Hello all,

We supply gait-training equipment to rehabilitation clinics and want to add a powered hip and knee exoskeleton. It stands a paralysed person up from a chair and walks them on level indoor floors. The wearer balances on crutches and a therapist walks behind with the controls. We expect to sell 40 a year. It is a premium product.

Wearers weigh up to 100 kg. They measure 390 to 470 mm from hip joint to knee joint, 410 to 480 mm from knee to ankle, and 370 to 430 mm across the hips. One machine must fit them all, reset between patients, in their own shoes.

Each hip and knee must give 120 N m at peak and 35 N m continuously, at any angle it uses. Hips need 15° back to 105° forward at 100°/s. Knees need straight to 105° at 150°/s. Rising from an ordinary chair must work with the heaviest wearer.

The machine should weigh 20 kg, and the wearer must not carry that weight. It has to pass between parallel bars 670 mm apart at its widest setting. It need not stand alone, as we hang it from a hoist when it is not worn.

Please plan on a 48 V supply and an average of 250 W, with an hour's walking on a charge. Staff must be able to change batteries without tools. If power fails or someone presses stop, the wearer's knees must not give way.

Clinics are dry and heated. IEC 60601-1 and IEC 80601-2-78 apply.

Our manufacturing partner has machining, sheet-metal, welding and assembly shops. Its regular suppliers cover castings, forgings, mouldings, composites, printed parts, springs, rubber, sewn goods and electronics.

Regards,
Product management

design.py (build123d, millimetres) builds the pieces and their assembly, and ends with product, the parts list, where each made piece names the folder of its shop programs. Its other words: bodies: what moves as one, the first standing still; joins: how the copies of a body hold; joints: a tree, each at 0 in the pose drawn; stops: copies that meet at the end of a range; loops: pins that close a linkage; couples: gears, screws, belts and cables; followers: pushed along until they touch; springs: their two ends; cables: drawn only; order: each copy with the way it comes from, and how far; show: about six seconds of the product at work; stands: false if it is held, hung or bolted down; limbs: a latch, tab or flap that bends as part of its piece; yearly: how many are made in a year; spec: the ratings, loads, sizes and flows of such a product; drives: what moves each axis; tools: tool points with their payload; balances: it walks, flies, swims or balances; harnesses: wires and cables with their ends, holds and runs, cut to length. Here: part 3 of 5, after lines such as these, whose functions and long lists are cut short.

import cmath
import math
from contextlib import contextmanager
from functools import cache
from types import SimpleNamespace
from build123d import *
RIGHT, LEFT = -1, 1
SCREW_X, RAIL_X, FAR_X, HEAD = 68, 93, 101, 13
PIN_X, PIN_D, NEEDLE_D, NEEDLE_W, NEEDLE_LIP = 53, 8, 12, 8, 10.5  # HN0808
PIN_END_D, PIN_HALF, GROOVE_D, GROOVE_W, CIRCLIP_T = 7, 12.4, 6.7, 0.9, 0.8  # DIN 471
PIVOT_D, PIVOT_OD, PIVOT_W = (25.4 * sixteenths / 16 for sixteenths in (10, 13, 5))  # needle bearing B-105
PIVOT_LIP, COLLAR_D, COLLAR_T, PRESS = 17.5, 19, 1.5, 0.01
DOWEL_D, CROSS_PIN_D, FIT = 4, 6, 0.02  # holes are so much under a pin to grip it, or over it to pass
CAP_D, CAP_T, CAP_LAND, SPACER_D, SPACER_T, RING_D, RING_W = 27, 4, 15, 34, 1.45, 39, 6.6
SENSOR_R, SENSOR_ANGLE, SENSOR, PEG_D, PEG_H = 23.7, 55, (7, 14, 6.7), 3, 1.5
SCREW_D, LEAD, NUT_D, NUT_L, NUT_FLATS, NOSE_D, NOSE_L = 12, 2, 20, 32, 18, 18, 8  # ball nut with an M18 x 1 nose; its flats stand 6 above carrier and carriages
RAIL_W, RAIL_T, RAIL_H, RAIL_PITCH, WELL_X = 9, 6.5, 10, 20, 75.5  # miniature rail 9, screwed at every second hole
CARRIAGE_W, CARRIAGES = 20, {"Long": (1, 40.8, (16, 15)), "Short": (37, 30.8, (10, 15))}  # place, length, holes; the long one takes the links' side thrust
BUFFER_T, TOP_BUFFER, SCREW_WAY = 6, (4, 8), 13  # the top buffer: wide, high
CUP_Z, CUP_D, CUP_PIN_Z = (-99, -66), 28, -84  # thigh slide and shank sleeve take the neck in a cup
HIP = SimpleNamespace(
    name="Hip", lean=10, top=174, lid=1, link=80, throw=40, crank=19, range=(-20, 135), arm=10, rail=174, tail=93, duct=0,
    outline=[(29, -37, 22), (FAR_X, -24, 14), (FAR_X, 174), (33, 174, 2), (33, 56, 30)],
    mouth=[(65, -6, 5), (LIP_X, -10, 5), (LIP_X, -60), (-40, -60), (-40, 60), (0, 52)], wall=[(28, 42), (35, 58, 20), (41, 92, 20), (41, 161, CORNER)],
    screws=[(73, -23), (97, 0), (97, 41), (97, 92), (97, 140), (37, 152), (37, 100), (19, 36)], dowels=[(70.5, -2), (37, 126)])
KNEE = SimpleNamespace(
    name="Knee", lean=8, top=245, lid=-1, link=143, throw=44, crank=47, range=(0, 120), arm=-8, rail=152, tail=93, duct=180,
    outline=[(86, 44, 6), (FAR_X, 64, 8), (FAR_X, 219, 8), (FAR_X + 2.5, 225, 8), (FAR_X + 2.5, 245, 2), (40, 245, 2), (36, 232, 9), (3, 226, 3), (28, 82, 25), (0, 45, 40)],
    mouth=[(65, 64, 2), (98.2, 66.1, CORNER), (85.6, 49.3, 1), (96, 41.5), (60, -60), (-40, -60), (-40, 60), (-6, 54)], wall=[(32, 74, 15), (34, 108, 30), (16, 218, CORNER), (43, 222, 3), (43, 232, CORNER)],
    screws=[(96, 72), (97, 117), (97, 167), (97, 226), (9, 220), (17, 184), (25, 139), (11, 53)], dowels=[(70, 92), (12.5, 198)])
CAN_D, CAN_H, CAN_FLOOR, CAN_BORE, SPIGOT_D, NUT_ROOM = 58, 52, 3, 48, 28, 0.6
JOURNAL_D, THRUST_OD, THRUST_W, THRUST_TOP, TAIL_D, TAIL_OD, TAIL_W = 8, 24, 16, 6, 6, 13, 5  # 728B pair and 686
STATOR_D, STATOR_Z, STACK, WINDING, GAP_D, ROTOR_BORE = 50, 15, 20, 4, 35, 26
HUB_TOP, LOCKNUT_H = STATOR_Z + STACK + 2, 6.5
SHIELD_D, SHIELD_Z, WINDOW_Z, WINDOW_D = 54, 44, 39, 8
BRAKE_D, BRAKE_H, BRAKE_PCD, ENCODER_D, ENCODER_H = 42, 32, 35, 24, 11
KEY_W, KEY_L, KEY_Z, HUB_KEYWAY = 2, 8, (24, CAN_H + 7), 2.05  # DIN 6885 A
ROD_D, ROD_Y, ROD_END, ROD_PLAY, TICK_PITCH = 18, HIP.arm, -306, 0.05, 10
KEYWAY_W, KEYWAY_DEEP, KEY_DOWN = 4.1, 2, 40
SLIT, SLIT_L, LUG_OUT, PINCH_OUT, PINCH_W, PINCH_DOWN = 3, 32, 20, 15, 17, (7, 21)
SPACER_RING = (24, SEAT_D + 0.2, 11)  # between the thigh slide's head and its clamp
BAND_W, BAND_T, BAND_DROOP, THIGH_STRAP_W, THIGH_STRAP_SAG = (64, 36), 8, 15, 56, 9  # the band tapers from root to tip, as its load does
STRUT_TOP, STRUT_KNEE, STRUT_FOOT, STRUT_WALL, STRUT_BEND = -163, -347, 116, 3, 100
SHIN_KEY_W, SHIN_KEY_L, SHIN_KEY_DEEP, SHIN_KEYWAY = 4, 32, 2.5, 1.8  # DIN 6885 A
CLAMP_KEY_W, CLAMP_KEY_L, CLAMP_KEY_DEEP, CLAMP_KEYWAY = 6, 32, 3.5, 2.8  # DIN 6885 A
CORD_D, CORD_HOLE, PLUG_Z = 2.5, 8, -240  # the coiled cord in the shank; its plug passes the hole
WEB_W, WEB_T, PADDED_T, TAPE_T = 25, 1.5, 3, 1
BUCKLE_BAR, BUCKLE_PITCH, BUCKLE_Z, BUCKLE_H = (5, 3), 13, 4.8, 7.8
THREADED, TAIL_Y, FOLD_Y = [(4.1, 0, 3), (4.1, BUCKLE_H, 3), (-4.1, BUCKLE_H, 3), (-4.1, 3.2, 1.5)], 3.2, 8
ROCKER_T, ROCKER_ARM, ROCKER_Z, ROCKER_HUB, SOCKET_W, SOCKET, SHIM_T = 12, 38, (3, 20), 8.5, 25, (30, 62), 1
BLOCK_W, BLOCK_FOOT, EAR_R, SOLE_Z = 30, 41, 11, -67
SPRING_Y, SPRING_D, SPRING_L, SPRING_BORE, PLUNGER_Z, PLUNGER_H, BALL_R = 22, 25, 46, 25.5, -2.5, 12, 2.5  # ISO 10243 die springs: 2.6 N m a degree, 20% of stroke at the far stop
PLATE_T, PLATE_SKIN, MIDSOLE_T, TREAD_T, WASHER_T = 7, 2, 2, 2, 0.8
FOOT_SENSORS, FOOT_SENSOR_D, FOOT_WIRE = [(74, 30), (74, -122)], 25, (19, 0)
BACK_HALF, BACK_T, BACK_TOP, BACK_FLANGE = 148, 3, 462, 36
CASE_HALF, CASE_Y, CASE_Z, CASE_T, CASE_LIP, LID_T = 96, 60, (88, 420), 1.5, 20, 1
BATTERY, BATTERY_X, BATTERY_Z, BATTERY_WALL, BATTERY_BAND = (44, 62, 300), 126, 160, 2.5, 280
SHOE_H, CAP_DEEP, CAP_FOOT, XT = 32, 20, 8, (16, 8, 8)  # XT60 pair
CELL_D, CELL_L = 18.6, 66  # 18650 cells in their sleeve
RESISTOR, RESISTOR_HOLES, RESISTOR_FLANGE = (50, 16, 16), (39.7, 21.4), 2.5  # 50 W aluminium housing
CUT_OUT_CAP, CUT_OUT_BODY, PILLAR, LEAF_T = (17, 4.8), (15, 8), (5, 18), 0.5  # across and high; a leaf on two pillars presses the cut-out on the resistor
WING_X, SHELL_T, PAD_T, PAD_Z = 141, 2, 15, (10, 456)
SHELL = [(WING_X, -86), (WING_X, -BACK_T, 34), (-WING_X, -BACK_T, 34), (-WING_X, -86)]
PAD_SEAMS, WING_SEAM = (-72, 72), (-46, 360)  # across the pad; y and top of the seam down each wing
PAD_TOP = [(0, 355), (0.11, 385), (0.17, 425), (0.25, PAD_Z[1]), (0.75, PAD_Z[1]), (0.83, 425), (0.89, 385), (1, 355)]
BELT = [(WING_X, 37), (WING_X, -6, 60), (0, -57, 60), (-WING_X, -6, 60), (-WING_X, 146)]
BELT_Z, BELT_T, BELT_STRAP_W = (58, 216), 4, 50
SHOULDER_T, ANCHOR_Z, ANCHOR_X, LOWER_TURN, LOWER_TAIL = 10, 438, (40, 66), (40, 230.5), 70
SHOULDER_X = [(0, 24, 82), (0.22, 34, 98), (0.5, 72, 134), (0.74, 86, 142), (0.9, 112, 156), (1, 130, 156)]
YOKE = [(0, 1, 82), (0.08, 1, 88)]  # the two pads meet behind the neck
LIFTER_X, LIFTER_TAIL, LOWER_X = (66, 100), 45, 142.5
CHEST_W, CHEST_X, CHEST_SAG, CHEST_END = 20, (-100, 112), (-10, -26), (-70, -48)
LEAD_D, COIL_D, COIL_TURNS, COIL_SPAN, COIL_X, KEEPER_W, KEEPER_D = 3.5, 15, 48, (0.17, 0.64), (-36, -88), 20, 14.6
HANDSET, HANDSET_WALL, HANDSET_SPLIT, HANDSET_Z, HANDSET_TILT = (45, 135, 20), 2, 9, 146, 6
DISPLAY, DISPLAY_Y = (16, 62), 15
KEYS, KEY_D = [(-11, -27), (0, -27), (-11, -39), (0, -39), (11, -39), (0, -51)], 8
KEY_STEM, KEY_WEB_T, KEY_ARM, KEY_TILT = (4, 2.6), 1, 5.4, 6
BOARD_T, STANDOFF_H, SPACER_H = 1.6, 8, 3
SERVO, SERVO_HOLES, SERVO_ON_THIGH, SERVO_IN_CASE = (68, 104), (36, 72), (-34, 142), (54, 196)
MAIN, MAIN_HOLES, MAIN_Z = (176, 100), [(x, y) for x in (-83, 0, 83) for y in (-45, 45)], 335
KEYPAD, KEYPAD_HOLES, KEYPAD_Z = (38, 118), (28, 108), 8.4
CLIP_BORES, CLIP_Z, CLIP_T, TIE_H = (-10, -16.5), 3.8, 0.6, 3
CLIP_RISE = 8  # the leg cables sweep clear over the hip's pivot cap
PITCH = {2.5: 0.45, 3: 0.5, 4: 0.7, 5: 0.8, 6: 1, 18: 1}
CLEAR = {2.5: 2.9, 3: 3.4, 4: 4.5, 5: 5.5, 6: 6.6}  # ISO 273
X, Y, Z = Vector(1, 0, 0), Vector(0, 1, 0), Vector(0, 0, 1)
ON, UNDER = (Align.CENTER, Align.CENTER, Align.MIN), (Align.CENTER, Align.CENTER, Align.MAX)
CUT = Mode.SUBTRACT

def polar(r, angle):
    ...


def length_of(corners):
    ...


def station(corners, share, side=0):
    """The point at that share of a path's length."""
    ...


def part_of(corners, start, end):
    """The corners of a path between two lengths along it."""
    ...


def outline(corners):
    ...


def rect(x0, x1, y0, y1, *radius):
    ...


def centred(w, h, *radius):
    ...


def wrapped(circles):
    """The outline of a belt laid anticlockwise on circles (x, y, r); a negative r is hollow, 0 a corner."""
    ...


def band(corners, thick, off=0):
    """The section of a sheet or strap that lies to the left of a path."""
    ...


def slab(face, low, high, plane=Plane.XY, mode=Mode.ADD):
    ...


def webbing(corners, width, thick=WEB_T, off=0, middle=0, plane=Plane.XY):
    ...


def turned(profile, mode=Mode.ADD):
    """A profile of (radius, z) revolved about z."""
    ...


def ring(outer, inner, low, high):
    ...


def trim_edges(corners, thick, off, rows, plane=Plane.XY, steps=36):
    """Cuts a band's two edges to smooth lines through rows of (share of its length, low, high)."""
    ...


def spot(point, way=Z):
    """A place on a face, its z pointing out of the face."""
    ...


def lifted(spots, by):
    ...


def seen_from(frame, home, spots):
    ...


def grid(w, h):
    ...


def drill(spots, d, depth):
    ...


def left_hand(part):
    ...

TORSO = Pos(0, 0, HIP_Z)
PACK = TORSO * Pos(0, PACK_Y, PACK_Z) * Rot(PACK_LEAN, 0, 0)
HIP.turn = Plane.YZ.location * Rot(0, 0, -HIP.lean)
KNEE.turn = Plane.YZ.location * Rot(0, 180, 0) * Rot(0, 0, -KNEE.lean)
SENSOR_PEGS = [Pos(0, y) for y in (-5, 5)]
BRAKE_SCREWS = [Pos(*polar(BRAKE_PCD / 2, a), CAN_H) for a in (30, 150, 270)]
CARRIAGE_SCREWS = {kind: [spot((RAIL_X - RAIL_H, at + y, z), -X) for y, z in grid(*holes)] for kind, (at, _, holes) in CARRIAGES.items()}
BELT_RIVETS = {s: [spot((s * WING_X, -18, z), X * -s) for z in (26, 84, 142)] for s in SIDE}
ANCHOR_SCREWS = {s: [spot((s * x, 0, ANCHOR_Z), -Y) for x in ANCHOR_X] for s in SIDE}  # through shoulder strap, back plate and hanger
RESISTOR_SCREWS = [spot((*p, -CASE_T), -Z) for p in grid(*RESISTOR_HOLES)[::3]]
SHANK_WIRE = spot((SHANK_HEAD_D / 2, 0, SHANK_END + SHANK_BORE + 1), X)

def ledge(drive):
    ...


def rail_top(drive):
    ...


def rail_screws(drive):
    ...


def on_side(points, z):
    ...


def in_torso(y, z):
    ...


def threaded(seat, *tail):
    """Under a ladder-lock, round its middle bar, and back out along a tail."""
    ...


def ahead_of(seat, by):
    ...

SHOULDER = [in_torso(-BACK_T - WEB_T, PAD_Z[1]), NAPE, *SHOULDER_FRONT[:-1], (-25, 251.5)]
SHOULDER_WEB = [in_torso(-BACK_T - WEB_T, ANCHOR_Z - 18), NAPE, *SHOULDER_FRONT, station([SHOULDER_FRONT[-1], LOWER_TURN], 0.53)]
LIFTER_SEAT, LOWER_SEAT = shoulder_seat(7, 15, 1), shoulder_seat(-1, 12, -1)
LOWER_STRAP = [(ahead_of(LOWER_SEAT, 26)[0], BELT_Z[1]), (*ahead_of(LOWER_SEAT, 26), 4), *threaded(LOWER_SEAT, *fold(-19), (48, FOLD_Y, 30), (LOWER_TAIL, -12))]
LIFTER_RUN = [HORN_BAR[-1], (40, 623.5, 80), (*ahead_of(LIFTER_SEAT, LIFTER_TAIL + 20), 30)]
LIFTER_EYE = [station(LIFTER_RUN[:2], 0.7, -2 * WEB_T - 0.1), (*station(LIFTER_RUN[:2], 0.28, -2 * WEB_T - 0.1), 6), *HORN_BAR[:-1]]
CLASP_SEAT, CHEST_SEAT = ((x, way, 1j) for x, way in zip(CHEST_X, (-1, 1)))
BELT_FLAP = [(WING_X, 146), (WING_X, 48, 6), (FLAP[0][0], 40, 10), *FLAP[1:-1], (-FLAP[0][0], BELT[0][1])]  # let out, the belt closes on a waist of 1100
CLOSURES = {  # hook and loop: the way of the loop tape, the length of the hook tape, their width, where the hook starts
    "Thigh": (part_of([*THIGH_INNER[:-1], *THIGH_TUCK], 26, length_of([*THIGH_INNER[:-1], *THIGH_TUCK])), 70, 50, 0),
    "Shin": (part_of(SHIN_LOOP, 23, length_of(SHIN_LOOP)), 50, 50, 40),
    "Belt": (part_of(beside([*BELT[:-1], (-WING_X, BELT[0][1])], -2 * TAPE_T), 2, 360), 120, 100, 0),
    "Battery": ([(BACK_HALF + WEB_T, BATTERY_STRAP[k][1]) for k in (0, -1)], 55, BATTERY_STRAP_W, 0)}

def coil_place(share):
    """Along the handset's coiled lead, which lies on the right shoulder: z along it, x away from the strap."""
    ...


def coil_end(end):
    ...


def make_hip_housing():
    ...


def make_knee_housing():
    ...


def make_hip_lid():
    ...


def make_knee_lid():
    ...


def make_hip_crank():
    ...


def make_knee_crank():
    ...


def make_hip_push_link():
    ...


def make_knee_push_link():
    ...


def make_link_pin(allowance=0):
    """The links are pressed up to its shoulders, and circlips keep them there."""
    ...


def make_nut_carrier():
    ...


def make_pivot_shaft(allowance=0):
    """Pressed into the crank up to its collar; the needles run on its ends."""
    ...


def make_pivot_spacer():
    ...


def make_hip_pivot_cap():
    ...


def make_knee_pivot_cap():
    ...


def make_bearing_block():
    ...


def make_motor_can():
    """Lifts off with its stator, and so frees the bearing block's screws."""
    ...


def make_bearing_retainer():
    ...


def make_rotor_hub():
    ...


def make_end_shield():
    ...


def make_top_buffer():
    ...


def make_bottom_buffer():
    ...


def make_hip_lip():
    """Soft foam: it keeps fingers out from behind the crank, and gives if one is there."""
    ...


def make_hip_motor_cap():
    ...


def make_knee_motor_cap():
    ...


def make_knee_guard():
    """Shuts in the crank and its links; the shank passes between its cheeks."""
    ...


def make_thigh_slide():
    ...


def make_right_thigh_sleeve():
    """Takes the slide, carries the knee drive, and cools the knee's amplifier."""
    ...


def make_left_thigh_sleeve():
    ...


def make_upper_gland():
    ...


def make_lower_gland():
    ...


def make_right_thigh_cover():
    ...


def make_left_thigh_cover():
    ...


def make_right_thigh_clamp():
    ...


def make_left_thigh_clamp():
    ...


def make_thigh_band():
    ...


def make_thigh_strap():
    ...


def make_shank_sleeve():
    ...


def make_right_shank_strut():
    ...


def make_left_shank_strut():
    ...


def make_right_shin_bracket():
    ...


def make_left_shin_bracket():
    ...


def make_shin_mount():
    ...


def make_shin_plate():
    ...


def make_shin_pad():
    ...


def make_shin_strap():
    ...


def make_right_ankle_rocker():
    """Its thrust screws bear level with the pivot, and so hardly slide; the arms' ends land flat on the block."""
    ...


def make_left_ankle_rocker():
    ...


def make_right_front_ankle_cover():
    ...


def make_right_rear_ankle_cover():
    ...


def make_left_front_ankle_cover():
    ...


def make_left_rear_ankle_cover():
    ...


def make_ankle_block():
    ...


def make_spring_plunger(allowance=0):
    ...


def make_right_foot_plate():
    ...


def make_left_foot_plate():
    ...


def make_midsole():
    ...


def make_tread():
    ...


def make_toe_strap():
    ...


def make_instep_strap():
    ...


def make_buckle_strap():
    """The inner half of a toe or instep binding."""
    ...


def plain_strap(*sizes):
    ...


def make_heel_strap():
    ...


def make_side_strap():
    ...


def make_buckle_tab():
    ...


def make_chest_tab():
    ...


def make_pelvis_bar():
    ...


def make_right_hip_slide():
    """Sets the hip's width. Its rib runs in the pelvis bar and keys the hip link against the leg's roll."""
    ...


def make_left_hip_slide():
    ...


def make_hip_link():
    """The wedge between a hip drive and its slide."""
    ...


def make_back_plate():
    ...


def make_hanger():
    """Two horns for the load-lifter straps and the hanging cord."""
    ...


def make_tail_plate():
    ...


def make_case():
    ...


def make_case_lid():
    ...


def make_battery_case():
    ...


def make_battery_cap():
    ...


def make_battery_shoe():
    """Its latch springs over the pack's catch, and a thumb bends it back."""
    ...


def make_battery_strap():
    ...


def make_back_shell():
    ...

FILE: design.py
def make_back_pad():
    with BuildPart() as pad:
        slab(band(SHELL, PAD_T, SHELL_T), *PAD_Z)
        trim_edges(SHELL, PAD_T, SHELL_T, [(share, 0, top + 2) for share, top in PAD_TOP], steps=90)
        for x in PAD_SEAMS:
            slab(rect(x - 5.5, x + 5.5, PAD_Z[0] + 40, PAD_Z[1] - 24, 5.5), 0, 30, Plane.XZ, CUT)
        slab(rect(WING_SEAM[0] - 0.75, WING_SEAM[0] + 0.75, 0, WING_SEAM[1]), -WING_X, WING_X, Plane.YZ, CUT)
    return pad.part


def belt_half(path, s):
    with BuildPart() as belt:
        slab(band(path, BELT_T), *BELT_Z)
        slab(outline([in_torso(-8, -20), (160, 40), (160, 240), in_torso(-8, 180)]), -160, 160, Plane.YZ, CUT)
        drill(seen_from(TORSO, PACK, BELT_RIVETS[s]), 3.2, BELT_T)
    return belt.part


def make_belt():
    """Comes from the right, and closes on the flap by hook and loop."""
    return belt_half(BELT, RIGHT)


def make_belt_flap():
    return belt_half(BELT_FLAP, LEFT)


BELT_STRAP = [*BELT[:-1], (-WING_X, 86)]


def make_belt_strap():
    with BuildPart() as strap:
        slab(band(BELT_STRAP, WEB_T, BELT_T), -10, 100)
        trim_edges(BELT_STRAP, WEB_T, BELT_T, [(share, low, low + BELT_STRAP_W) for share, low in ((0, 30), (0.35, -6), (0.53, -6), (1, 42))])
    return strap.part


@cache
def make_right_shoulder_pad():
    with BuildPart() as pad:
        slab(band(SHOULDER, SHOULDER_T), -170, 0, Plane.YZ)
        trim_edges(SHOULDER, SHOULDER_T, 0, [(share, -far, -near) for share, near, far in YOKE + SHOULDER_X[1:]], Plane.YZ)
    return pad.part


def make_left_shoulder_pad():
    return left_hand(make_right_shoulder_pad())


@cache
def make_right_shoulder_strap():
    whole, bare = length_of(SHOULDER_WEB), math.dist(SHOULDER_WEB[0], SHOULDER[0])
    rows = [((bare + share * length_of(SHOULDER)) / whole, 3 - far, -3 - near) for share, near, far in SHOULDER_X[:-1]]
    rows = [(0, *rows[0][1:]), *rows, *((share, -LOWER_X - WEB_W / 2, WEB_W / 2 - LOWER_X) for share in (0.94, 1))]
    with BuildPart() as strap:
        slab(band(SHOULDER_WEB, WEB_T, -WEB_T), -170, 0, Plane.YZ)
        trim_edges(SHOULDER_WEB, WEB_T, -WEB_T, rows, Plane.YZ, 60)
        drill(seen_from(TORSO, PACK, lifted(ANCHOR_SCREWS[RIGHT], BACK_T + WEB_T + 1)), CLEAR[4], WEB_T + 2)
    return strap.part


def make_left_shoulder_strap():
    return left_hand(make_right_shoulder_strap())


def make_lower_strap():
    """Sets a shoulder strap's length."""
    return plain_strap(LOWER_STRAP, WEB_W, WEB_T, 0, 0, Plane.YZ)  # without the quarter twist into the belt's top seam


@cache
def make_right_lifter():
    """Goes round the bar of the hanger's horn, where it is laid back and box-stitched, and ends in a buckle on the shoulder."""
    near, far = LIFTER_X
    run = [station(LIFTER_RUN[:2], 0.2), *LIFTER_RUN[1:], ahead_of(LIFTER_SEAT, 17)]
    with BuildPart() as strap:
        slab(band(run, WEB_T, -WEB_T), -170, 0, Plane.YZ)
        trim_edges(run, WEB_T, -WEB_T, [(share, -x - WEB_W / 2, WEB_W / 2 - x) for share, x in ((0, near), (0.2, near), (0.9, far), (1, far))], Plane.YZ, 60)
        webbing([*LIFTER_EYE, LIFTER_RUN[0], run[0]], WEB_W, WEB_T, -WEB_T, -near, Plane.YZ)
        webbing([run[-1], *threaded(LIFTER_SEAT, (-LIFTER_TAIL, TAIL_Y))], WEB_W, WEB_T, -WEB_T, -far, Plane.YZ)
    return strap.part


def make_left_lifter():
    return left_hand(make_right_lifter())


def make_chest_strap():
    """From the clasp on the right to the buckle on the left; its loose end hangs back over it."""
    right, left = CHEST_X[0] + 22, CHEST_X[1] - 16
    sag = [(right, 0), (right + 10, 0, 40), (*CHEST_SAG, 60), (left - 10, 0, 60), (left, 0)]
    with BuildPart() as strap:
        slab(band(sag, CHEST_W, -CHEST_W / 2), 0, WEB_T)
        slab(band([CHEST_END, *sag[2:]], CHEST_W, -CHEST_W / 2), TAIL_Y - WEB_T, TAIL_Y)
        webbing([*threaded(CLASP_SEAT, (-22, TAIL_Y))[::-1], (right, 0)], CHEST_W, plane=Plane.XZ)
        webbing([(left, 0), *threaded(CHEST_SEAT, (-16, TAIL_Y))], CHEST_W, plane=Plane.XZ)
    return strap.part


# ======== Handset and boards
def handset_plan(inset):
    return centred(HANDSET[0] - 2 * inset, HANDSET[1] - 2 * inset, 7 - inset)


HANDSET_LEAD = spot((0, HANDSET[1] / 2, 5), Y)


def make_handset_back():
    with BuildPart() as back:
        slab(handset_plan(0), 0, HANDSET_SPLIT)
        fillet(back.edges().group_by(Axis.Z)[0], 2)
        slab(handset_plan(HANDSET_WALL), HANDSET_WALL, HANDSET_SPLIT, mode=CUT)
        posts = [spot((*p, 0), -Z) for p in grid(*KEYPAD_HOLES)]
        with Locations(*lifted(posts, -1)):
            Cylinder(3.5, KEYPAD_Z - 1, align=UNDER)
        drill(posts, 2.4, KEYPAD_Z)
        drill(posts, 4.6, 6)
        drill([HANDSET_LEAD], 5, HANDSET_WALL)
    return back.part


def make_handset_front():
    top = HANDSET[2]
    with BuildPart() as front:
        slab(handset_plan(0), HANDSET_SPLIT, top)
        fillet(front.edges().group_by(Axis.Z)[-1], 3)
        slab(handset_plan(HANDSET_WALL), HANDSET_SPLIT, top - HANDSET_WALL, mode=CUT)
        posts = [spot((*p, KEYPAD_Z + BOARD_T), -Z) for p in grid(*KEYPAD_HOLES)]
        with Locations(*posts):
            Cylinder(2.7, top - KEYPAD_Z - BOARD_T - 1, align=UNDER)
        drill(posts, 1.7, 7)
        slab(Pos(0, DISPLAY_Y) * centred(*DISPLAY, 1), top - HANDSET_WALL, top, mode=CUT)
        drill(on_side(KEYS, top), KEY_D + 0.6, HANDSET_WALL)
    return front.part


def make_key_web():
    """Holds the six keys up, off their switches."""
    under = HANDSET[2] - HANDSET_WALL
    with BuildPart() as web:
        slab(outline([(-17, -18, 3), (-17, -45, 3), (-6, -57, 3), (6, -57, 3), (17, -45, 3), (17, -18, 3)]), under - KEY_WEB_T, under)
        drill(on_side(KEYS, under), KEY_STEM[0], KEY_WEB_T)
    return web.part


def make_key_cap():
    with BuildPart() as cap:
        Cylinder(KEY_D / 2, HANDSET_WALL, align=ON)  # flush, so that only a finger presses it
        Cylinder(KEY_STEM[0] / 2, KEY_STEM[1], align=UNDER)
        fillet(cap.edges().group_by(Axis.Z)[-1], 0.6)
    return cap.part


def bare_board(size, holes, d):
    with BuildPart() as board:
        slab(centred(*size, 2), 0, BOARD_T)
        drill(on_side(holes, BOARD_T), d, BOARD_T)
    return board.part


def make_cut_out_leaf():
    near, far = (tuple(s.position)[:2] for s in RESISTOR_SCREWS)
    waist = (0, 0, CUT_OUT_BODY[0] / 2 + 3.5)
    with BuildPart() as leaf:
        slab(wrapped([(*near, 3.5), waist, (*far, 3.5), waist]), 0, LEAF_T)
        drill(on_side([near, far], LEAF_T), CLEAR[3], LEAF_T)
        drill([Pos(0, 0, LEAF_T)], CUT_OUT_BODY[0] + 0.3, LEAF_T)
    return leaf.part


def make_servo_board():
    return bare_board(SERVO, grid(*SERVO_HOLES), 3.2)


def make_main_board():
    return bare_board(MAIN, MAIN_HOLES, 3.2)


def make_handset_board():
    return bare_board(KEYPAD, grid(*KEYPAD_HOLES), 2.4)


# ======== Bought parts
def make_screw(standard, m, length):
    r = m / 2
    head = {"ISO4762": [(0.75 * m + 0.5, 0), (0.75 * m + 0.5, m, 0.1 * m), (0, m)],
            "ISO7380": [(0.95 * m, 0), (0.95 * m, 0.1 * m), (0.7 * m, 0.55 * m, 0.5 * m), (0, 0.55 * m)],
            "TAPPING": [(0.95 * m, 0), (0.95 * m, 0.8 * m, 0.4 * m), (0, 0.8 * m)],
            "ISO10642": [(1.12 * m, 0), (0, 0)]}[standard]
    with BuildPart() as screw:
        turned([(0, -length), (0.8 * r, -length), (r, 0.2 * r - length), (r, -0.62 * m * (standard == "ISO10642")), *head])
        key_socket(head[-1][1], m * (0.8 if standard == "ISO4762" else 0.62))
    return screw.part


def key_socket(top, flats):
    slab(outline([polar(flats / math.sqrt(3), 60 * k) for k in range(6)]), top, top - 0.6 * flats, mode=CUT)


def plain_ring(outer, inner, low, high):
    with BuildPart() as part:
        ring(outer, inner, low, high)
    return part.part


def dowel(d, length):
    with BuildPart() as pin:
        Cylinder(d / 2, length, align=ON)
        chamfer(pin.edges().filter_by(GeomType.CIRCLE), 0.4)
    return pin.part


def make_dog_screw():
    tip = ROD_D / 2 - KEYWAY_DEEP + 0.2 - LUG_OUT
    with BuildPart() as screw:
        turned([(0, tip), (2, tip), (2, tip + 3), (3, tip + 3.5), (3, 0), (0, 0)])
        key_socket(0, 3)
    return screw.part


def make_thrust_screw():
    with BuildPart() as screw:  # the ball, which turns its flat to the plunger, is drawn whole
        turned([(0, -BALL_R), (BALL_R, -BALL_R, BALL_R), (BALL_R, 2), (3, 2.5), (3, 17.5), (0, 17.5)])
        key_socket(17.5, 3)
    return screw.part


def make_nut():
    m, flats, high = 4, 7, 5
    with BuildPart() as nut:
        slab(outline([polar(flats / math.sqrt(3), 60 * k) for k in range(6)]), 0, 0.8 * m)
        turned([(0, 0.8 * m), (flats / 2 - 0.2, 0.8 * m), (flats / 2 - 0.7, high), (0, high)])
        drill([Pos(0, 0, high)], m, high)
    return nut.part


def make_locknut():
    with BuildPart() as nut:
        slab(centred(14, 14, 3), 0, LOCKNUT_H)
        drill([Pos(0, 0, LOCKNUT_H)], JOURNAL_D, LOCKNUT_H)
        drill([spot((7, 0, LOCKNUT_H / 2), X)], 1.7, 1.2)  # the socket of its set screw
    return nut.part


def make_clinch_nut():
    with BuildPart() as nut:
        turned([(2, -0.9), (2.7, -0.9), (2.7, 0), (3.95, 0), (3.95, 2), (2, 2)])
    return nut.part


def make_rivet(grip):
    with BuildPart() as rivet:
        turned([(0, -grip - 1.8), (2.6, -grip - 1.8, 1.7), (2.6, -grip), (1.5, -grip), (1.5, 0), (2.6, 0), (2.6, 1.8, 1.7), (0, 1.8)])
    return rivet.part


def key_place(shaft_d, z):
    return Plane((shaft_d / 2 - 1.2, 0, z), Z, X)


def key_seat(shaft_d, z):
    width = KEY_W - 2 * PRESS  # P9
    slab(centred(KEY_L, width, width / 2), 0, KEY_W, key_place(shaft_d, z), CUT)


def make_key(w=KEY_W, length=KEY_L):
    with BuildPart() as key:
        slab(centred(length, w, w / 2), 0, w)
        chamfer(key.edges().group_by(Axis.Z)[0] + key.edges().group_by(Axis.Z)[-1], 0.2)
    return key.part


def make_ball_screw(drive):
    end, shoulder, r = ledge(drive) + BUFFER_T + 2 - drive.top, THRUST_TOP - THRUST_W, SCREW_D / 2
    with BuildPart() as screw:
        turned([(0, end), (r - 1, end), (r, end + 1), (r, shoulder), (JOURNAL_D / 2, shoulder), (JOURNAL_D / 2, HUB_TOP + LOCKNUT_H), (TAIL_D / 2, SHIELD_Z),
                (TAIL_D / 2, drive.tail - 0.5), (TAIL_D / 2 - 0.5, drive.tail), (0, drive.tail)])
        key_seat(JOURNAL_D, KEY_Z[0])
        key_seat(TAIL_D, KEY_Z[1])
    return screw.part

def make_ball_nut():
    with BuildPart() as nut:
        ring(NUT_D, SCREW_D + 0.1, 0, NUT_L)
        ring(NOSE_D, SCREW_D + 0.1, -NOSE_L, 0)
        for way in (-1, 1):
            slab(rect(way * NUT_FLATS / 2, way * NUT_D, -NUT_D, NUT_D), NUT_L - 8, NUT_L, mode=CUT)
    return nut.part


def rail_section(play):
    w, top = RAIL_W / 2 + play, RAIL_X - RAIL_T - play
    half = [(RAIL_X, w), (top + 3, w), (top + 2, w - 0.8), (top + 1, w), (top, w)]
    return outline(half + [(x, -z) for x, z in half[::-1]])


def make_rail(drive):
    with BuildPart() as rail:  # its unused holes are left out
        slab(rail_section(0), -rail_top(drive), drive.rail - rail_top(drive), Plane.XZ)
        drill(rail_screws(drive), 4, FAR_X - RAIL_X + RAIL_T)
    return rail.part


def make_carriage(kind):
    at, length, _ = CARRIAGES[kind]
    with BuildPart() as carriage:
        slab(rect(RAIL_X - RAIL_H, RAIL_X - 2, at - length / 2, at + length / 2), -CARRIAGE_W / 2, CARRIAGE_W / 2)
        slab(rail_section(0.03), -at - length, length - at, Plane.XZ, CUT)
        drill(CARRIAGE_SCREWS[kind], 3, 3.5)
    return carriage.part


def make_circlip():
    with BuildPart() as clip:
        ring(GROOVE_D + 2.8, GROOVE_D, 0, CIRCLIP_T)
        slab(rect(GROOVE_D / 2, GROOVE_D / 2 + 3.1, -2.8, 2.8, 1), 0, CIRCLIP_T)
        slab(rect(0, GROOVE_D + 1, -0.4, 0.4), 0, CIRCLIP_T, mode=CUT)
        drill(on_side([(GROOVE_D / 2 + 1.8, y) for y in (-1.6, 1.6)], CIRCLIP_T), 1.2, CIRCLIP_T)
    return clip.part


def make_stator():
    with BuildPart() as stack:
        ring(STATOR_D, GAP_D, 0, STACK)
        with PolarLocations(GAP_D / 2, 18):
            Box(4.8, 1.2, STACK, align=ON, mode=CUT)
        with PolarLocations(GAP_D / 2 + 3.5, 18):
            Box(2.4, 3.6, STACK, align=ON, mode=CUT)
    return stack.part


def make_windings():
    with BuildPart() as windings:
        for low in (-WINDING, STACK):
            turned([(GAP_D / 2 + 1.3, low, 1), (STATOR_D / 2 - 1.6, low, 1), (STATOR_D / 2 - 1.6, low + WINDING, 1), (GAP_D / 2 + 1.3, low + WINDING, 1)])
        with PolarLocations(GAP_D / 2 + 3.5, 18):
            Box(2.4, 3.6, STACK, align=ON)
        slab(rect(GAP_D / 2, 21.5, -6, 6), STACK + WINDING - 1, STACK + WINDING + 3.5)  # Hall board and lead joints
    return windings.part


def make_rotor():
    with BuildPart() as rotor:
        ring(GAP_D - 1.2, ROTOR_BORE, -2, STACK + 2)
        with Locations((0, 0, -2)):
            with PolarLocations(GAP_D / 2 - 0.6, 20):
                Box(4, 0.5, STACK + 4, align=ON, mode=CUT)
    return rotor.part


def make_brake_body():
    with BuildPart() as body:
        ring(BRAKE_D, 15, CAN_H, CAN_H + BRAKE_H)
        turned([(7, CAN_H + 2), (15, CAN_H + 2), (15, CAN_H + 7.2), (7, CAN_H + 7.2)], CUT)
        drill(lifted(BRAKE_SCREWS, BRAKE_H), 3.2, BRAKE_H)
        drill(lifted(BRAKE_SCREWS, BRAKE_H), 6, 4)
    return body.part


def make_brake_disc():
    with BuildPart() as disc:
        ring(29, TAIL_D, CAN_H + 2.1, CAN_H + 7.1)
        ring(14, TAIL_D, CAN_H + 2.1, CAN_H + 12)
        slab(rect(0, TAIL_D / 2 + 1, -KEY_W / 2, KEY_W / 2), CAN_H, CAN_H + 12, mode=CUT)
    return disc.part


def make_encoder_body():
    with BuildPart() as body:
        turned([(4, 0), (ENCODER_D / 2, 0), (ENCODER_D / 2, ENCODER_H, 1), (0, ENCODER_H), (0, ENCODER_H - 1), (9.5, ENCODER_H - 1), (9.5, 2.5), (4, 2.5)])
    return body.part


def make_encoder_disc():
    with BuildPart() as disc:
        turned([(TAIL_D / 2, 3), (9, 3), (9, 4), (5, 4), (5, 8), (TAIL_D / 2, 8)])
    return disc.part


def make_joint_sensor():
    with BuildPart() as head:
        Box(*SENSOR)
        with Locations(*lifted(SENSOR_PEGS, -SENSOR[2] / 2)):
            Cylinder(PEG_D / 2, PEG_H, align=UNDER)
        Hole(3 / 2)
    return head.part


def block(w, d, h):
    with BuildPart() as part:
        Box(w, d, h, align=ON)
    return part.part


def make_cell_block():
    with BuildPart() as cells:
        with GridLocations(CELL_D - 0.2, CELL_D - 0.2, 2, 3):
            Cylinder(CELL_D / 2, 4 * CELL_L, align=ON)
        Box(CELL_D, 2 * CELL_D, 4 * CELL_L, align=ON)
        slab(centred(2 * CELL_D, 3 * CELL_D, 4), 4 * CELL_L, BATTERY[2] - BATTERY_WALL - CAP_DEEP)  # protection board
    return cells.part


def make_stop_button():
    with BuildPart() as button:
        turned([(0, -24), (8, -24), (8, 0), (11, 0), (11, 6), (6, 6), (6, 12), (15, 12), (15, 20, 5), (0, 20)])
    return button.part


def make_power_switch():
    with BuildPart() as switch:
        Box(19, 12.7, 11, align=UNDER)
        Box(7.8, 4.8, 17.1, align=UNDER)
        Box(21, 15, 2, align=ON)
        slab(outline([(-9.5, -7), (9.5, -7), (10, -CASE_T), (-10, -CASE_T)]), -3, 3, Plane.XZ)  # its sprung barbs
        slab(outline([(-8, 2), (8, 2), (8, 5), (-8, 3)]), -5, 5, Plane.XZ)
    return switch.part


def make_grommet(bore):
    with BuildPart() as grommet:
        turned([(bore / 2, -CASE_T - 2), (7, -CASE_T - 2, 1), (7, -CASE_T), (5, -CASE_T), (5, 0), (7, 0), (7, 3, 1), (bore / 2, 3)])
    return grommet.part


def make_cable_clip():
    with BuildPart() as clip:
        slab(outline([(5, 0), (5, 2), (-6, 2), (-6, 7.6, 3), (-20.5, 7.6, 3), (-20.5, 0, 3)]), -5, 5, Plane.YZ)
        drill([spot((5, y, CLIP_Z), X) for y in CLIP_BORES], 5, 10)
        drill([Pos(0, 0, 2)], CLEAR[4], 2)
    return clip.part


def make_tie_base():
    with BuildPart() as base:
        slab(centred(10, 10, 1), 0, TIE_H)
        slab(centred(3, 10), 0.7, TIE_H - 0.9, mode=CUT)
        for way in (-1, 1):
            slab(rect(-1.5, 1.5, way * 1.5, way * 5), 0.7, TIE_H, mode=CUT)
    return base.part


def make_belt_clip():
    top, squeeze = HANDSET[1] / 2 + 6, 0.2
    near, far = -WEB_T - squeeze, squeeze - WEB_T - BELT_T
    with BuildPart() as clip:
        slab(band([(top - 50, near), (top, near, 1.5), (top, far, 1.5), (top - 50, far)], CLIP_T), -7, 7, Plane.YZ)
        slab(rect(-7, 7, top - 32, top - 10), near + CLIP_T, 0)
    return clip.part


def ladder(width, bars, end):
    for way in (-1, 1):
        slab(rect(-BUCKLE_PITCH - BUCKLE_BAR[0] / 2, end, 0.5, BUCKLE_H, 2), way * (width + 1) / 2, way * (width + 7) / 2, Plane.XZ)
    for k in bars:
        slab(Pos(k * BUCKLE_PITCH, BUCKLE_Z) * centred(*BUCKLE_BAR, 1.4), -width / 2 - 1, width / 2 + 1, Plane.XZ)


def make_buckle(width=WEB_W):
    with BuildPart() as buckle:
        ladder(width, (-1, 0, 1), BUCKLE_PITCH + BUCKLE_BAR[0] / 2)
    return buckle.part


def make_clasp_plug():
    half = CHEST_W / 2
    with BuildPart() as plug:
        ladder(CHEST_W, (-1, 0), 9)
        slab(rect(6, 9, -half - 1, half + 1), 2, 6)
        for way in (-1, 1):
            slab(outline([(x, way * y) for x, y in ((8, half - 3), (32, half - 3), (32, half - 1), (24, half + 2), (23, half + 2), (23, half - 0.5), (8, half - 0.5))]), 2, 6)
    return plug.part


def make_clasp_socket():
    half = CHEST_W / 2
    with BuildPart() as socket:
        slab(rect(9.2, 37, -half - 3.5, half + 3.5, 2), 0, BUCKLE_H)
        slab(rect(33, 45, -half - 3.5, half + 3.5, 2), 0, 1)  # sewing flange
        slab(rect(9, 34, -half - 1.2, half + 1.2), 1.7, 6.3, mode=CUT)
        for way in (-1, 1):
            slab(rect(22.8, 33, way * (half - 3), way * (half + 8), 3), 1, BUCKLE_H, mode=CUT)
    return socket.part


def make_tape(closure, hooks):
    path, hook_length, width, start = CLOSURES[closure]
    return plain_strap(part_of(path, start, start + hook_length) if hooks else path, width, TAPE_T, hooks * TAPE_T)


def make_coiled_lead():
    steps = 3 * COIL_TURNS
    start, *turns = ((coil_place(k / steps) * Pos(*polar((COIL_D - LEAD_D) / 2, 120 * k))).position for k in range(steps + 1))
    way = Plane(coil_place(0) * Rot(5, 0, 0)).y_dir
    tail = Edge.make_tangent_arc(start, -way, coil_end(0).position)
    arcs = [Edge.make_three_point_arc(tail @ 1, tail @ 0.5, start)]
    for to in (*turns, coil_end(1).position):
        arcs.append(Edge.make_tangent_arc(arcs[-1] @ 1, arcs[-1] % 1, to))
    with BuildPart() as lead:
        with BuildSketch(Plane(tail @ 1, z_dir=tail % 1)):
            Circle(LEAD_D / 2)
        sweep(path=Wire(arcs))
    return lead.part


def make_lead_keeper():
    """Its first end is sewn flat on the shoulder strap, and the rest wraps the coil."""
    with BuildPart() as keeper:
        ring(KEEPER_D + 2 * TAPE_T, KEEPER_D, -KEEPER_W / 2, KEEPER_W / 2)
        slab(rect(-COIL_D / 2 - TAPE_T - 0.2, -KEEPER_D / 2 - 0.2, 0, KEEPER_W), -KEEPER_W / 2, KEEPER_W / 2)
    return keeper.part


def make_lead_boot():
    with BuildPart() as boot:
        turned([(LEAD_D / 2, -HANDSET_WALL - 1.5), (3, -HANDSET_WALL - 1.5), (3, -HANDSET_WALL), (2.5, -HANDSET_WALL), (2.5, 0), (3.8, 0), (2.5, 10), (LEAD_D / 2, 10)])
    return boot.part


def make_resistor():
    length, _, _ = RESISTOR
    with BuildPart() as resistor:
        Box(*RESISTOR, align=ON)
        slab(centred(length, RESISTOR_HOLES[1] + 8, 1), 0, RESISTOR_FLANGE)
        drill(RESISTOR_SCREWS, 3.2, CASE_T + RESISTOR_FLANGE)
        drill(lifted(RESISTOR_SCREWS, -CASE_T - RESISTOR_FLANGE), 9, RESISTOR[2])
    return resistor.part


def make_cut_out():
    (cap, rim), (body, high) = CUT_OUT_CAP, CUT_OUT_BODY
    with BuildPart() as cut_out:
        turned([(0, 0), (cap / 2, 0), (cap / 2, rim), (body / 2, rim), (body / 2, rim + high), (1.5, rim + high), (1.5, rim + high + 3), (0, rim + high + 3)])
    return cut_out.part


def make_d_ring(width=BELT_STRAP_W, bar=4):
    half, out = width / 2 + 2, width / 2 + 5
    with BuildPart() as d_ring:
        slab(outline([(0, -half, 3), (out, -half, half - 1), (out, half, half - 1), (0, half, 3)]), 0, bar)
        slab(outline([(bar, bar - half), (out - bar, bar - half, half - bar - 1), (out - bar, half - bar, half - bar - 1), (bar, half - bar)]), 0, bar, mode=CUT)
    return d_ring.part


def make_cord_end():
    with BuildPart() as pull:
        turned([(0, -12), (4.5, -12, 3), (4.5, 0, 3), (0, 0)])
        slab(wrapped([(0, -11, 2), (0, -25, 5.5)]), -0.9, 0.9, Plane.YZ)
        slab(wrapped([(0, -14, 0.9), (0, -25, 3.8)]), -0.9, 0.9, Plane.YZ, CUT)
    return pull.part


# ======== Parts list
PIECES, MAKERS = {}, {}
HARD_AL, AL, SHEET_AL, TOUGH_STEEL, NYLON = "aluminium 7075-T6", "aluminium 6061-T6", "aluminium 5052-H32", "alloy steel 42CrMo4", "PA12"
BLACK, BLACK_PLASTIC, BLACK_CLOTH = "#1c1f22 anodised", "#1b1e21 plastic", "#121214 fabric"


def made(material, finish, *makers):
    for maker in makers:
        folder = maker.__name__.removeprefix("make_")
        name = folder.replace("_", " ").capitalize()
        PIECES[name], MAKERS[name] = {"folder": folder, "material": material, "finish": finish}, maker


def bought(name, what, maker, material=None, finish=None, grams=None, **more):
    entry = {"bought": what, "material": material, "finish": finish, "grams": grams, **more}
    PIECES[name], MAKERS[name] = {word: value for word, value in entry.items() if value}, maker


def thread(place, d, depth, male=False, pitch=None):
    return {"male": male, "d": d, "pitch": pitch or PITCH[d], "from": place.position, "to": (place * Pos(0, 0, -depth)).position}


made(HARD_AL, BLACK, make_hip_housing, make_hip_lid, make_knee_housing, make_knee_lid, make_hip_crank, make_knee_crank, make_hip_link, make_pelvis_bar, make_right_hip_slide, make_left_hip_slide,
     make_right_thigh_sleeve, make_left_thigh_sleeve, make_shank_sleeve, make_right_ankle_rocker, make_left_ankle_rocker)
made(AL, BLACK, make_hanger, make_hip_pivot_cap, make_right_thigh_clamp, make_left_thigh_clamp, make_right_shin_bracket, make_left_shin_bracket)
made(HARD_AL, "aluminium", make_nut_carrier, make_rotor_hub, make_bearing_block, make_bearing_retainer, make_thigh_band)
made(AL, "aluminium", make_motor_can, make_end_shield, make_shin_mount, make_knee_pivot_cap)
made(TOUGH_STEEL, "nickel", make_thigh_slide)  # tempered to a yield of 1000 MPa or more
made(TOUGH_STEEL, "blackened steel", make_right_shank_strut, make_left_shank_strut)
made(HARD_AL, "#3d4149 anodised", make_ankle_block, make_right_foot_plate, make_left_foot_plate)
made(SHEET_AL, BLACK, make_back_plate, make_tail_plate, make_case, make_case_lid, make_shin_plate)
made("stainless steel 420", "stainless steel", make_hip_push_link, make_knee_push_link, make_spring_plunger)
made("stainless steel 304", "stainless steel", make_cut_out_leaf)
PIECES["Cut out leaf"]["flexible"] = True  # hard-rolled, and bent 0.3 over the cut-out's rim: 14 N
made("case-hardening steel 16MnCr5", "blackened steel", make_pivot_shaft, make_link_pin)
made("phosphor bronze", "bronze", make_pivot_spacer)
made(NYLON, BLACK_PLASTIC, make_hip_motor_cap, make_knee_motor_cap, make_right_thigh_cover, make_left_thigh_cover, make_battery_case, make_battery_cap, make_battery_shoe)
made(NYLON, "#242328 plastic", make_knee_guard)
made(NYLON, "#0c0e18 plastic", make_right_front_ankle_cover, make_right_rear_ankle_cover, make_left_front_ankle_cover, make_left_rear_ankle_cover)
made(NYLON, "#9a9d9a plastic", make_handset_back, make_handset_front)
made(NYLON, "#b9c0bc plastic", make_key_cap)
made("ABS", BLACK_PLASTIC, make_back_shell)
made("foam", "#77737f fabric", make_back_pad)
made("foam", "#596175 fabric", make_right_shoulder_pad, make_left_shoulder_pad)
made("foam", "#26262a fabric", make_shin_pad)
made("fabric", BLACK_CLOTH, make_belt, make_belt_flap, make_belt_strap, make_right_shoulder_strap, make_left_shoulder_strap, make_chest_strap, make_battery_strap,
     make_lower_strap, make_toe_strap, make_instep_strap, make_buckle_strap, make_heel_strap, make_side_strap, make_buckle_tab, make_chest_tab)
made("fabric", "#191d22 fabric", make_thigh_strap, make_shin_strap)
made("fabric", "#4c5666 fabric", make_right_lifter, make_left_lifter)
made("rubber", "black rubber", make_top_buffer, make_bottom_buffer)  # polyurethane of 95 Shore A
made("rubber", "black rubber", make_tread, make_key_web)
made("rubber", "black rubber", make_upper_gland, make_lower_gland)  # EPDM of 40 Shore A
made("foam", "black rubber", make_hip_lip)
made("foam", "black rubber", make_midsole)  # gives, so that the weight reaches the sensors
made("FR4", "green", make_servo_board, make_main_board, make_handset_board)

STEEL = "bearing steel", "bright steel"
BALL_SCREW = "ball screw and nut 12 x 2, six loaded turns, wipers, M18 x 1 nose, ends machined, 5.2 kN dynamic, 9.2 kN static"
RAIL = "profile rail miniature 9, tapped from below, with a long carriage of 3.98 kN and a standard one of 2.75 kN static"
MOTOR = "frameless brushless motor 50 x 20 with Hall sensors and side leads, 48 V, 6 A, 0.6 N m, 1.8 N m peak"
BRAKE = "permanent-magnet power-off brake 2.2 N m, 24 V, bore 6, 42 x 32, flange"
THRUST = "angular contact ball bearing pair 728B DB, 40 degrees, 8 x 24 x 16, 6.6 kN static thrust"
ENCODER = "optical kit encoder 24 mm, bore 6, 500 lines, 5 V, adhesive base"
ANGLE_SENSOR = "magnetic encoder ring and reader 39, absolute, PWM output, 5 V"
BATTERY_PLUG = "XT60 connector pair, 60 A"
for d in (HIP, KNEE):
    bought(f"{d.name} ball screw", BALL_SCREW, lambda d=d: make_ball_screw(d), *STEEL, 154 if d is HIP else 139, threads=[thread(Pos(0, 0, HUB_TOP + LOCKNUT_H), JOURNAL_D, LOCKNUT_H + 2, True, 1)])
    bought(f"{d.name} rail", RAIL, lambda d=d: make_rail(d), *STEEL, round(0.38 * d.rail), threads=[thread(s, 4, RAIL_T) for s in lifted(rail_screws(d), RAIL_X - FAR_X)])
bought("Ball nut", BALL_SCREW, make_ball_nut, *STEEL, 53, threads=[thread(Pos(), NOSE_D, NOSE_L, True)])
for kind, grams in zip(CARRIAGES, (24, 16)):
    bought(f"{kind} carriage", RAIL, lambda kind=kind: make_carriage(kind), *STEEL, grams, threads=[thread(s, 3, 3.5) for s in CARRIAGE_SCREWS[kind]])
bought("Stator", MOTOR, make_stator, "laminated silicon steel", "steel", 99)
bought("Windings", MOTOR, make_windings, "copper, potted", "copper", 54)
bought("Rotor", MOTOR, make_rotor, "steel ring with neodymium magnets", "nickel", 65)
bought("Brake body", BRAKE, make_brake_body, "mild steel S235", "zinc steel", 200)
bought("Brake disc", BRAKE, make_brake_disc, "mild steel S235", "blackened steel", 28)
bought("Encoder body", ENCODER, make_encoder_body, "PC", "black plastic", 5)
bought("Encoder disc", ENCODER, make_encoder_disc, "aluminium", "aluminium", 1)
bought("Joint sensor", ANGLE_SENSOR, make_joint_sensor, "aluminium", "black plastic", 3, threads=[thread(Pos(0, 0, SENSOR[2] / 2), 3, SENSOR[2])])
bought("Sensor ring", ANGLE_SENSOR, lambda: plain_ring(RING_D, SPACER_D, 0, RING_W), "ferrite on steel", "#24272d plastic", 10)
bought("Pivot bearing", "full-complement drawn cup needle bearing B-105, 5/8 x 13/16 x 5/16 inch, 9.2 kN static, greased", lambda: plain_ring(PIVOT_OD, PIVOT_D + 0.04, -PIVOT_W, 0), *STEEL, 7)
bought("Tail bearing inner", "BEARING 686", lambda: plain_ring(8.2, TAIL_D, 0, TAIL_W))
bought("Tail bearing outer", "BEARING 686", lambda: plain_ring(TAIL_OD, 8.4, 0, TAIL_W))
bought("Thrust bearing inner", THRUST, lambda: plain_ring(13, JOURNAL_D, 0, THRUST_W), *STEEL, 10)
bought("Thrust bearing outer", THRUST, lambda: plain_ring(THRUST_OD, 13.2, 0, THRUST_W), *STEEL, 25)
bought("Needle bearing", "full-complement drawn cup needle bearing HN0808, 8 x 12 x 8", lambda: plain_ring(NEEDLE_D, PIN_D + 0.04, -NEEDLE_W / 2, NEEDLE_W / 2), *STEEL, 3)
bought("Circlip", "circlip DIN 471 7 x 0.8", make_circlip, "spring steel", "blackened steel", 0.2)
bought("Ankle pin", "hardened dowel pin 8 m6 x 30, steel, ISO 8734", lambda: dowel(PIN_D, BLOCK_W), *STEEL, 12)
bought("Neck pin", "hardened dowel pin 6 m6 x 28, steel, ISO 8734", lambda: dowel(CROSS_PIN_D, CUP_D), *STEEL, 6)
bought("Lid dowel", "ISO2338 4x10", lambda: dowel(DOWEL_D, 10))
bought("Key", "parallel key DIN6885 A 2 x 2 x 8, steel C45", make_key, "steel C45", "bright steel", 0.24)
bought("Shin key", "parallel key DIN6885 A 4 x 4 x 32, steel C45", lambda: make_key(SHIN_KEY_W, SHIN_KEY_L), "steel C45", "bright steel", 3.9)
bought("Clamp key", "parallel key DIN6885 A 6 x 6 x 32, steel C45", lambda: make_key(CLAMP_KEY_W, CLAMP_KEY_L), "steel C45", "bright steel", 8.7)
bought("Locknut", "bearing locknut M8 x 1, 14 across flats, with locking set screw", make_locknut, "steel C45", "blackened steel", 7, threads=[thread(Pos(0, 0, LOCKNUT_H), JOURNAL_D, LOCKNUT_H, pitch=1)])
bought("Nut M4", "ISO10511 M4", make_nut)
bought("Washer M6", "ISO7089 M6", lambda: plain_ring(12, 6.4, 0, 1.6))
bought("Dog screw", "dog point set screw ISO 4028 M6, with locking patch", make_dog_screw, "steel", "blackened steel", 2, threads=[thread(Pos(), 6, 9, True)])
bought("Thrust screw", "thrust screw M6 x 20 with a flat-faced swivel ball and a locking patch", make_thrust_screw, "steel", "blackened steel", 4, threads=[thread(Pos(0, 0, 17.5), 6, 15, True)])
bought("Ankle spring", "die spring ISO 10243 heavy, 25 x 12.5, free length 51, 156 N/mm", lambda: plain_ring(SPRING_D - 0.4, 12.7, 0, SPRING_L), "spring steel", "red paint", 70)
bought("Ankle washer", "PTFE-lined bronze thrust washer 8 x 16 x 1", lambda: plain_ring(16, PIN_D + 0.1, 0, SHIM_T), "phosphor bronze", "bronze", 1.2)
bought("Foot sensor", "force-sensing pad 25 x 2, 1 kN, with leads", lambda: dowel(FOOT_SENSOR_D, MIDSOLE_T), "PET", "grey plastic", 1)
for name, sheets in (("Rivet", PLATE_SKIN + WEB_T), ("Belt rivet", BACK_T + BELT_T), ("Band rivet", BAND_T + PADDED_T)):
    bought(name, f"RIVET 3x{sheets + WASHER_T:g}", lambda sheets=sheets: make_rivet(sheets + WASHER_T))
bought("Anchor washer", "large or penny washer ISO7093 M4, 12 x 1, zinc steel", lambda: plain_ring(12, 4.3, 0, 1), "steel", "blackened steel", 0.8)
bought("Rivet washer", "large or penny washer ISO7093 M3, 9 x 0.8, zinc steel", lambda: plain_ring(9, 3.2, 0, WASHER_T), "steel", "blackened steel", 0.35)
bought("Clinch nut", "CLINCH M4", make_clinch_nut)
bought("Standoff", "STANDOFF M3x8", lambda: plain_ring(4.2, 3, 0, STANDOFF_H))
bought("Board spacer", "aluminium spacer 6 x 3.2 x 3", lambda: plain_ring(6, 3.2, 0, SPACER_H), "aluminium", "aluminium", 0.2)
bought("Cell block", "lithium-ion battery 12S2P of 18650 cells, 44.4 V 5 Ah, with protection board and thermistor", make_cell_block, "lithium-ion cells", "blue plastic", 1120)
bought("Battery plug", BATTERY_PLUG, lambda: block(XT[1], XT[0], XT[2]), "PA6", "yellow plastic", 4)
bought("Battery socket", BATTERY_PLUG + ", panel half", lambda: block(XT[1], XT[0], XT[2]), "PA6", "yellow plastic", 4)
bought("Stop button", "emergency stop switch 16 mm, 2 NC, positive opening, 60 V 1 A", make_stop_button, "PA6", "#7a1512 plastic", 18, threads=[thread(Pos(), 16, 10, True, 1)])
bought("Stop button nut", "panel nut M16 x 1", lambda: plain_ring(21, 16, -3, 0), "brass", "nickel", 3, threads=[thread(Pos(), 16, 3, pitch=1)])
bought("Power switch", "snap-in rocker switch 21 x 15, cut-out 19.2 x 13, 1-pole, 6 A", make_power_switch, "PA6", "black plastic", 4)
bought("Brake resistor", "wirewound braking resistor 6.8 ohm in an aluminium housing 50 x 16, with leads, 50 W, ten times that for 2 s", make_resistor, "aluminium", "#c9a24a anodised", 35)
bought("Thermal cut-out", "bimetal disc thermostat KSD301, manual reset, opens at 85 C, gold contacts, with leads", make_cut_out, "phenolic and aluminium", "black plastic", 5)
bought("Pillar", "round threaded spacer M3, 5 x 18, stainless steel", lambda: plain_ring(PILLAR[0], 3, 0, PILLAR[1]), "stainless steel 303", "stainless steel", 2, threads=[thread(Pos(0, 0, PILLAR[1]), 3, PILLAR[1])])
bought("Leg grommet", "rubber strain-relief grommet, hole 10, cable 5", lambda: make_grommet(5), "rubber", "black rubber", 1)
bought("Lead grommet", "rubber strain-relief grommet, hole 10, cable 3.5", lambda: make_grommet(3.5), "rubber", "black rubber", 1)
bought("Clip spacer", "nylon spacer 8 x 4.2 x 8", lambda: plain_ring(8, 4.2, -CLIP_RISE, 0), "PA6", "black plastic", 0.3)
bought("Thigh collar", "nylon spacer 24 x 20.2 x 11, black", lambda: plain_ring(*SPACER_RING[:2], 0, SPACER_RING[2]), "PA6", "black plastic", 2.4)
bought("Wire bush", "nylon insulating bush 6.5 x 5.5 x 7", lambda: plain_ring(6.55, 5.5, -PLATE_T, 0), "PA6", "black plastic", 0.05)
SHANK_CORD = "coiled cord 4 x 0.05, 2.5 thick, coil 10 across, 80 long closed and 240 drawn out, with straight tails and a moulded rubber plug"
bought("Shank cord", SHANK_CORD, lambda: plain_ring(4 * CORD_D, 2 * CORD_D, 0, SHANK_WIRE.position.Z + CORD_D - PLUG_Z), "TPU", "black rubber", 6)
bought("Strut plug", SHANK_CORD, lambda: plain_ring(ROD_D - 2 * STRUT_WALL + 0.3, 2, -6, 0), "rubber", "black rubber", 0.8)
bought("Cord grommet", "split rubber strain-relief plug, hole 8, cable 2.5", lambda: plain_ring(CORD_HOLE + 0.3, CORD_D, -4, 0), "rubber", "black rubber", 0.3)
bought("Coiled lead", "coiled cable 4 x 0.14, 3.5 thick, coil 15 across, 1.5 m drawn out, with straight tails", make_coiled_lead, "TPU", "black rubber", 35)
bought("Lead keeper", "back-to-back hook and loop tape 20 wide", make_lead_keeper, "fabric", BLACK_CLOTH, 0.6)
bought("Lead boot", "rubber strain-relief grommet with bend sleeve, hole 5, cable 3.5", make_lead_boot, "rubber", "black rubber", 0.4)
bought("Lead bush", "nylon insulating bush 8 x 7 x 3.6", lambda: plain_ring(WINDOW_D + 0.05, WINDOW_D - 1, -3.6, 0), "PA6", "black plastic", 0.05)
bought("Cable clip", "twin nylon P-clip 2 x 5 mm, M4, black", make_cable_clip, "PA6", "black plastic", 1)
bought("Tie base", "self-adhesive cable tie mount 10 x 10, black", make_tie_base, "PA6", "black plastic", 0.3)
bought("Belt clip", "spring steel belt clip 14 x 50", make_belt_clip, "spring steel", "blackened steel", 7, flexible=True)
bought("Buckle", "ladder-lock buckle 25 mm, acetal, black", make_buckle, "pom", "#26262a plastic", 4)
bought("Chest buckle", "ladder-lock buckle 20 mm, acetal, black", lambda: make_buckle(CHEST_W), "pom", "#26262a plastic", 3)
for name, maker in (("Clasp plug", make_clasp_plug), ("Clasp socket", make_clasp_socket)):
    bought(name, "sew-on side-release buckle 20 mm, acetal, black", maker, "pom", "#26262a plastic", 3.5)
for closure, (path, hook_length, width, _) in CLOSURES.items():
    for hooks, (face, length) in enumerate((("loop", length_of(path)), ("hook", hook_length))):
        bought(f"{closure} {face} tape", f"sew-on {face} tape {width} x {length:.0f}, nylon", lambda c=closure, h=hooks: make_tape(c, h), "fabric", BLACK_CLOTH, round(width * length / 3000, 1))
bought("Small D ring", "D-ring 25 mm, acetal", lambda: make_d_ring(WEB_W, 3), "pom", "#30343a plastic", 1)
bought("D ring", "D-ring 50 mm, acetal", make_d_ring, "pom", "#30343a plastic", 4)
bought("Cord end", "cord pull with loop, black", make_cord_end, "pom", "black plastic", 1)
bought("Display", "OLED display module 66 x 19 with cover glass, I2C, 3.3 V", lambda: block(19, 66, HANDSET[2] - HANDSET_WALL - KEYPAD_Z - BOARD_T), "glass", "#0a1020 plastic", 9)


# ======== Assembly, in the order of the work
PLACES, BODIES, ORDER = {}, {"torso": []}, []
JOINS, JOINTS, LOOPS, COUPLES, DRIVES, STOPS, FOLLOWERS, SPRINGS, LIMBS, CORDS = ([] for _ in range(10))
BENCH = [ORDER]
SCREW_KINDS = {"Cap": "ISO4762", "Button": "ISO7380", "Countersunk": "ISO10642", "Tapping": "TAPPING"}


def point(frame, *p):
    return [round(v, 3) for v in (frame * Pos(*p)).position]


def heading(frame, way):
    return [round(v, 6) for v in (frame * Pos(way)).position - frame.position]


def copy_of(name, body, at):
    PLACES.setdefault(name, []).append(at)
    copy = f"{name}-{len(PLACES[name])}"
    BODIES.setdefault(body, []).append(copy)
    return copy


def put(name, body, at, way=Z, travel=40, unit=(), step=None, **joins):
    """Fits a copy from its own direction way, with the other parts of its unit; joins are word=copies."""
    copies = [copy_of(name, body, at), *(copy_of(other, its_body, at) for other, its_body in unit)]
    BENCH[-1].append({"put": copies, **(step or {"from": heading(at, way), "travel": travel})})
    for how, others in joins.items():
        JOINS.extend([copies[0], other, how] for other in ([others] if isinstance(others, str) else others))
    return copies if unit else copies[0]


def lace(name, body, at, **joins):
    """Webbing is threaded into its place."""
    return put(name, body, at, step={"in_place": "threaded"}, **joins)


def close_up(closure, body, at, under, over):
    """Sews hook and loop between two straps, or the two ends of one."""
    lace(f"{closure} loop tape", body, at, sew=under)
    lace(f"{closure} hook tape", body, at, sew=over)


def buckle_on(strap, body, at, buckle="Buckle", tab="Buckle tab"):
    """A ladder-lock, and the tab round its end bar that is sewn on a strap."""
    with aside(f"{tab} {len(PLACES.get(tab, [])) + 1}", at, Z, 12):
        lock = put(buckle, body, at)
        lace(tab, body, at * Rot(90, 0, 0), sew=[lock, strap])


def rivets(name, body, frame, spots):
    for place in spots:
        put("Rivet washer", body, frame * place, travel=12)
        put(name, body, frame * place * Pos(0, 0, WASHER_T), travel=14)


def screws(kind, m, length, body, frame, spots, finish="blackened steel"):
    """Machine screws are of class 10.9 or A2, and go in with medium thread locker."""
    size = f"{m}x{length}" if kind == "Tapping" else f"M{m}x{length}"
    name = f"{kind} screw {size}"
    bought(name, f"{SCREW_KINDS[kind]} {size}", lambda: make_screw(SCREW_KINDS[kind], m, length), finish=finish)
    return [put(name, body, frame * s, travel=length + 5) for s in spots]


@contextmanager
def aside(name, frame, way, travel):
    """What is fitted inside is built on the bench first, and then goes in as one."""
    BENCH.append([])
    yield
    steps = BENCH.pop()
    BENCH[-1] += [{"group": name, "steps": steps}, {"put": ["@" + name], "from": heading(frame, way), "travel": travel}]


def joint(name, kind, on, moves, frame, way, **more):
    JOINTS.append({"name": name, "type": kind, "on": on, "moves": moves, "at": point(frame), "axis": heading(frame, way), **more})


def bearing(kind, fixed, moving, at, way, seat, shaft=None):
    outer, inner = put(f"{kind} bearing outer", fixed, at, way, 50, [(f"{kind} bearing inner", moving)], press=seat)
    if shaft:
        JOINS.append([inner, shaft, "press"])
    return inner
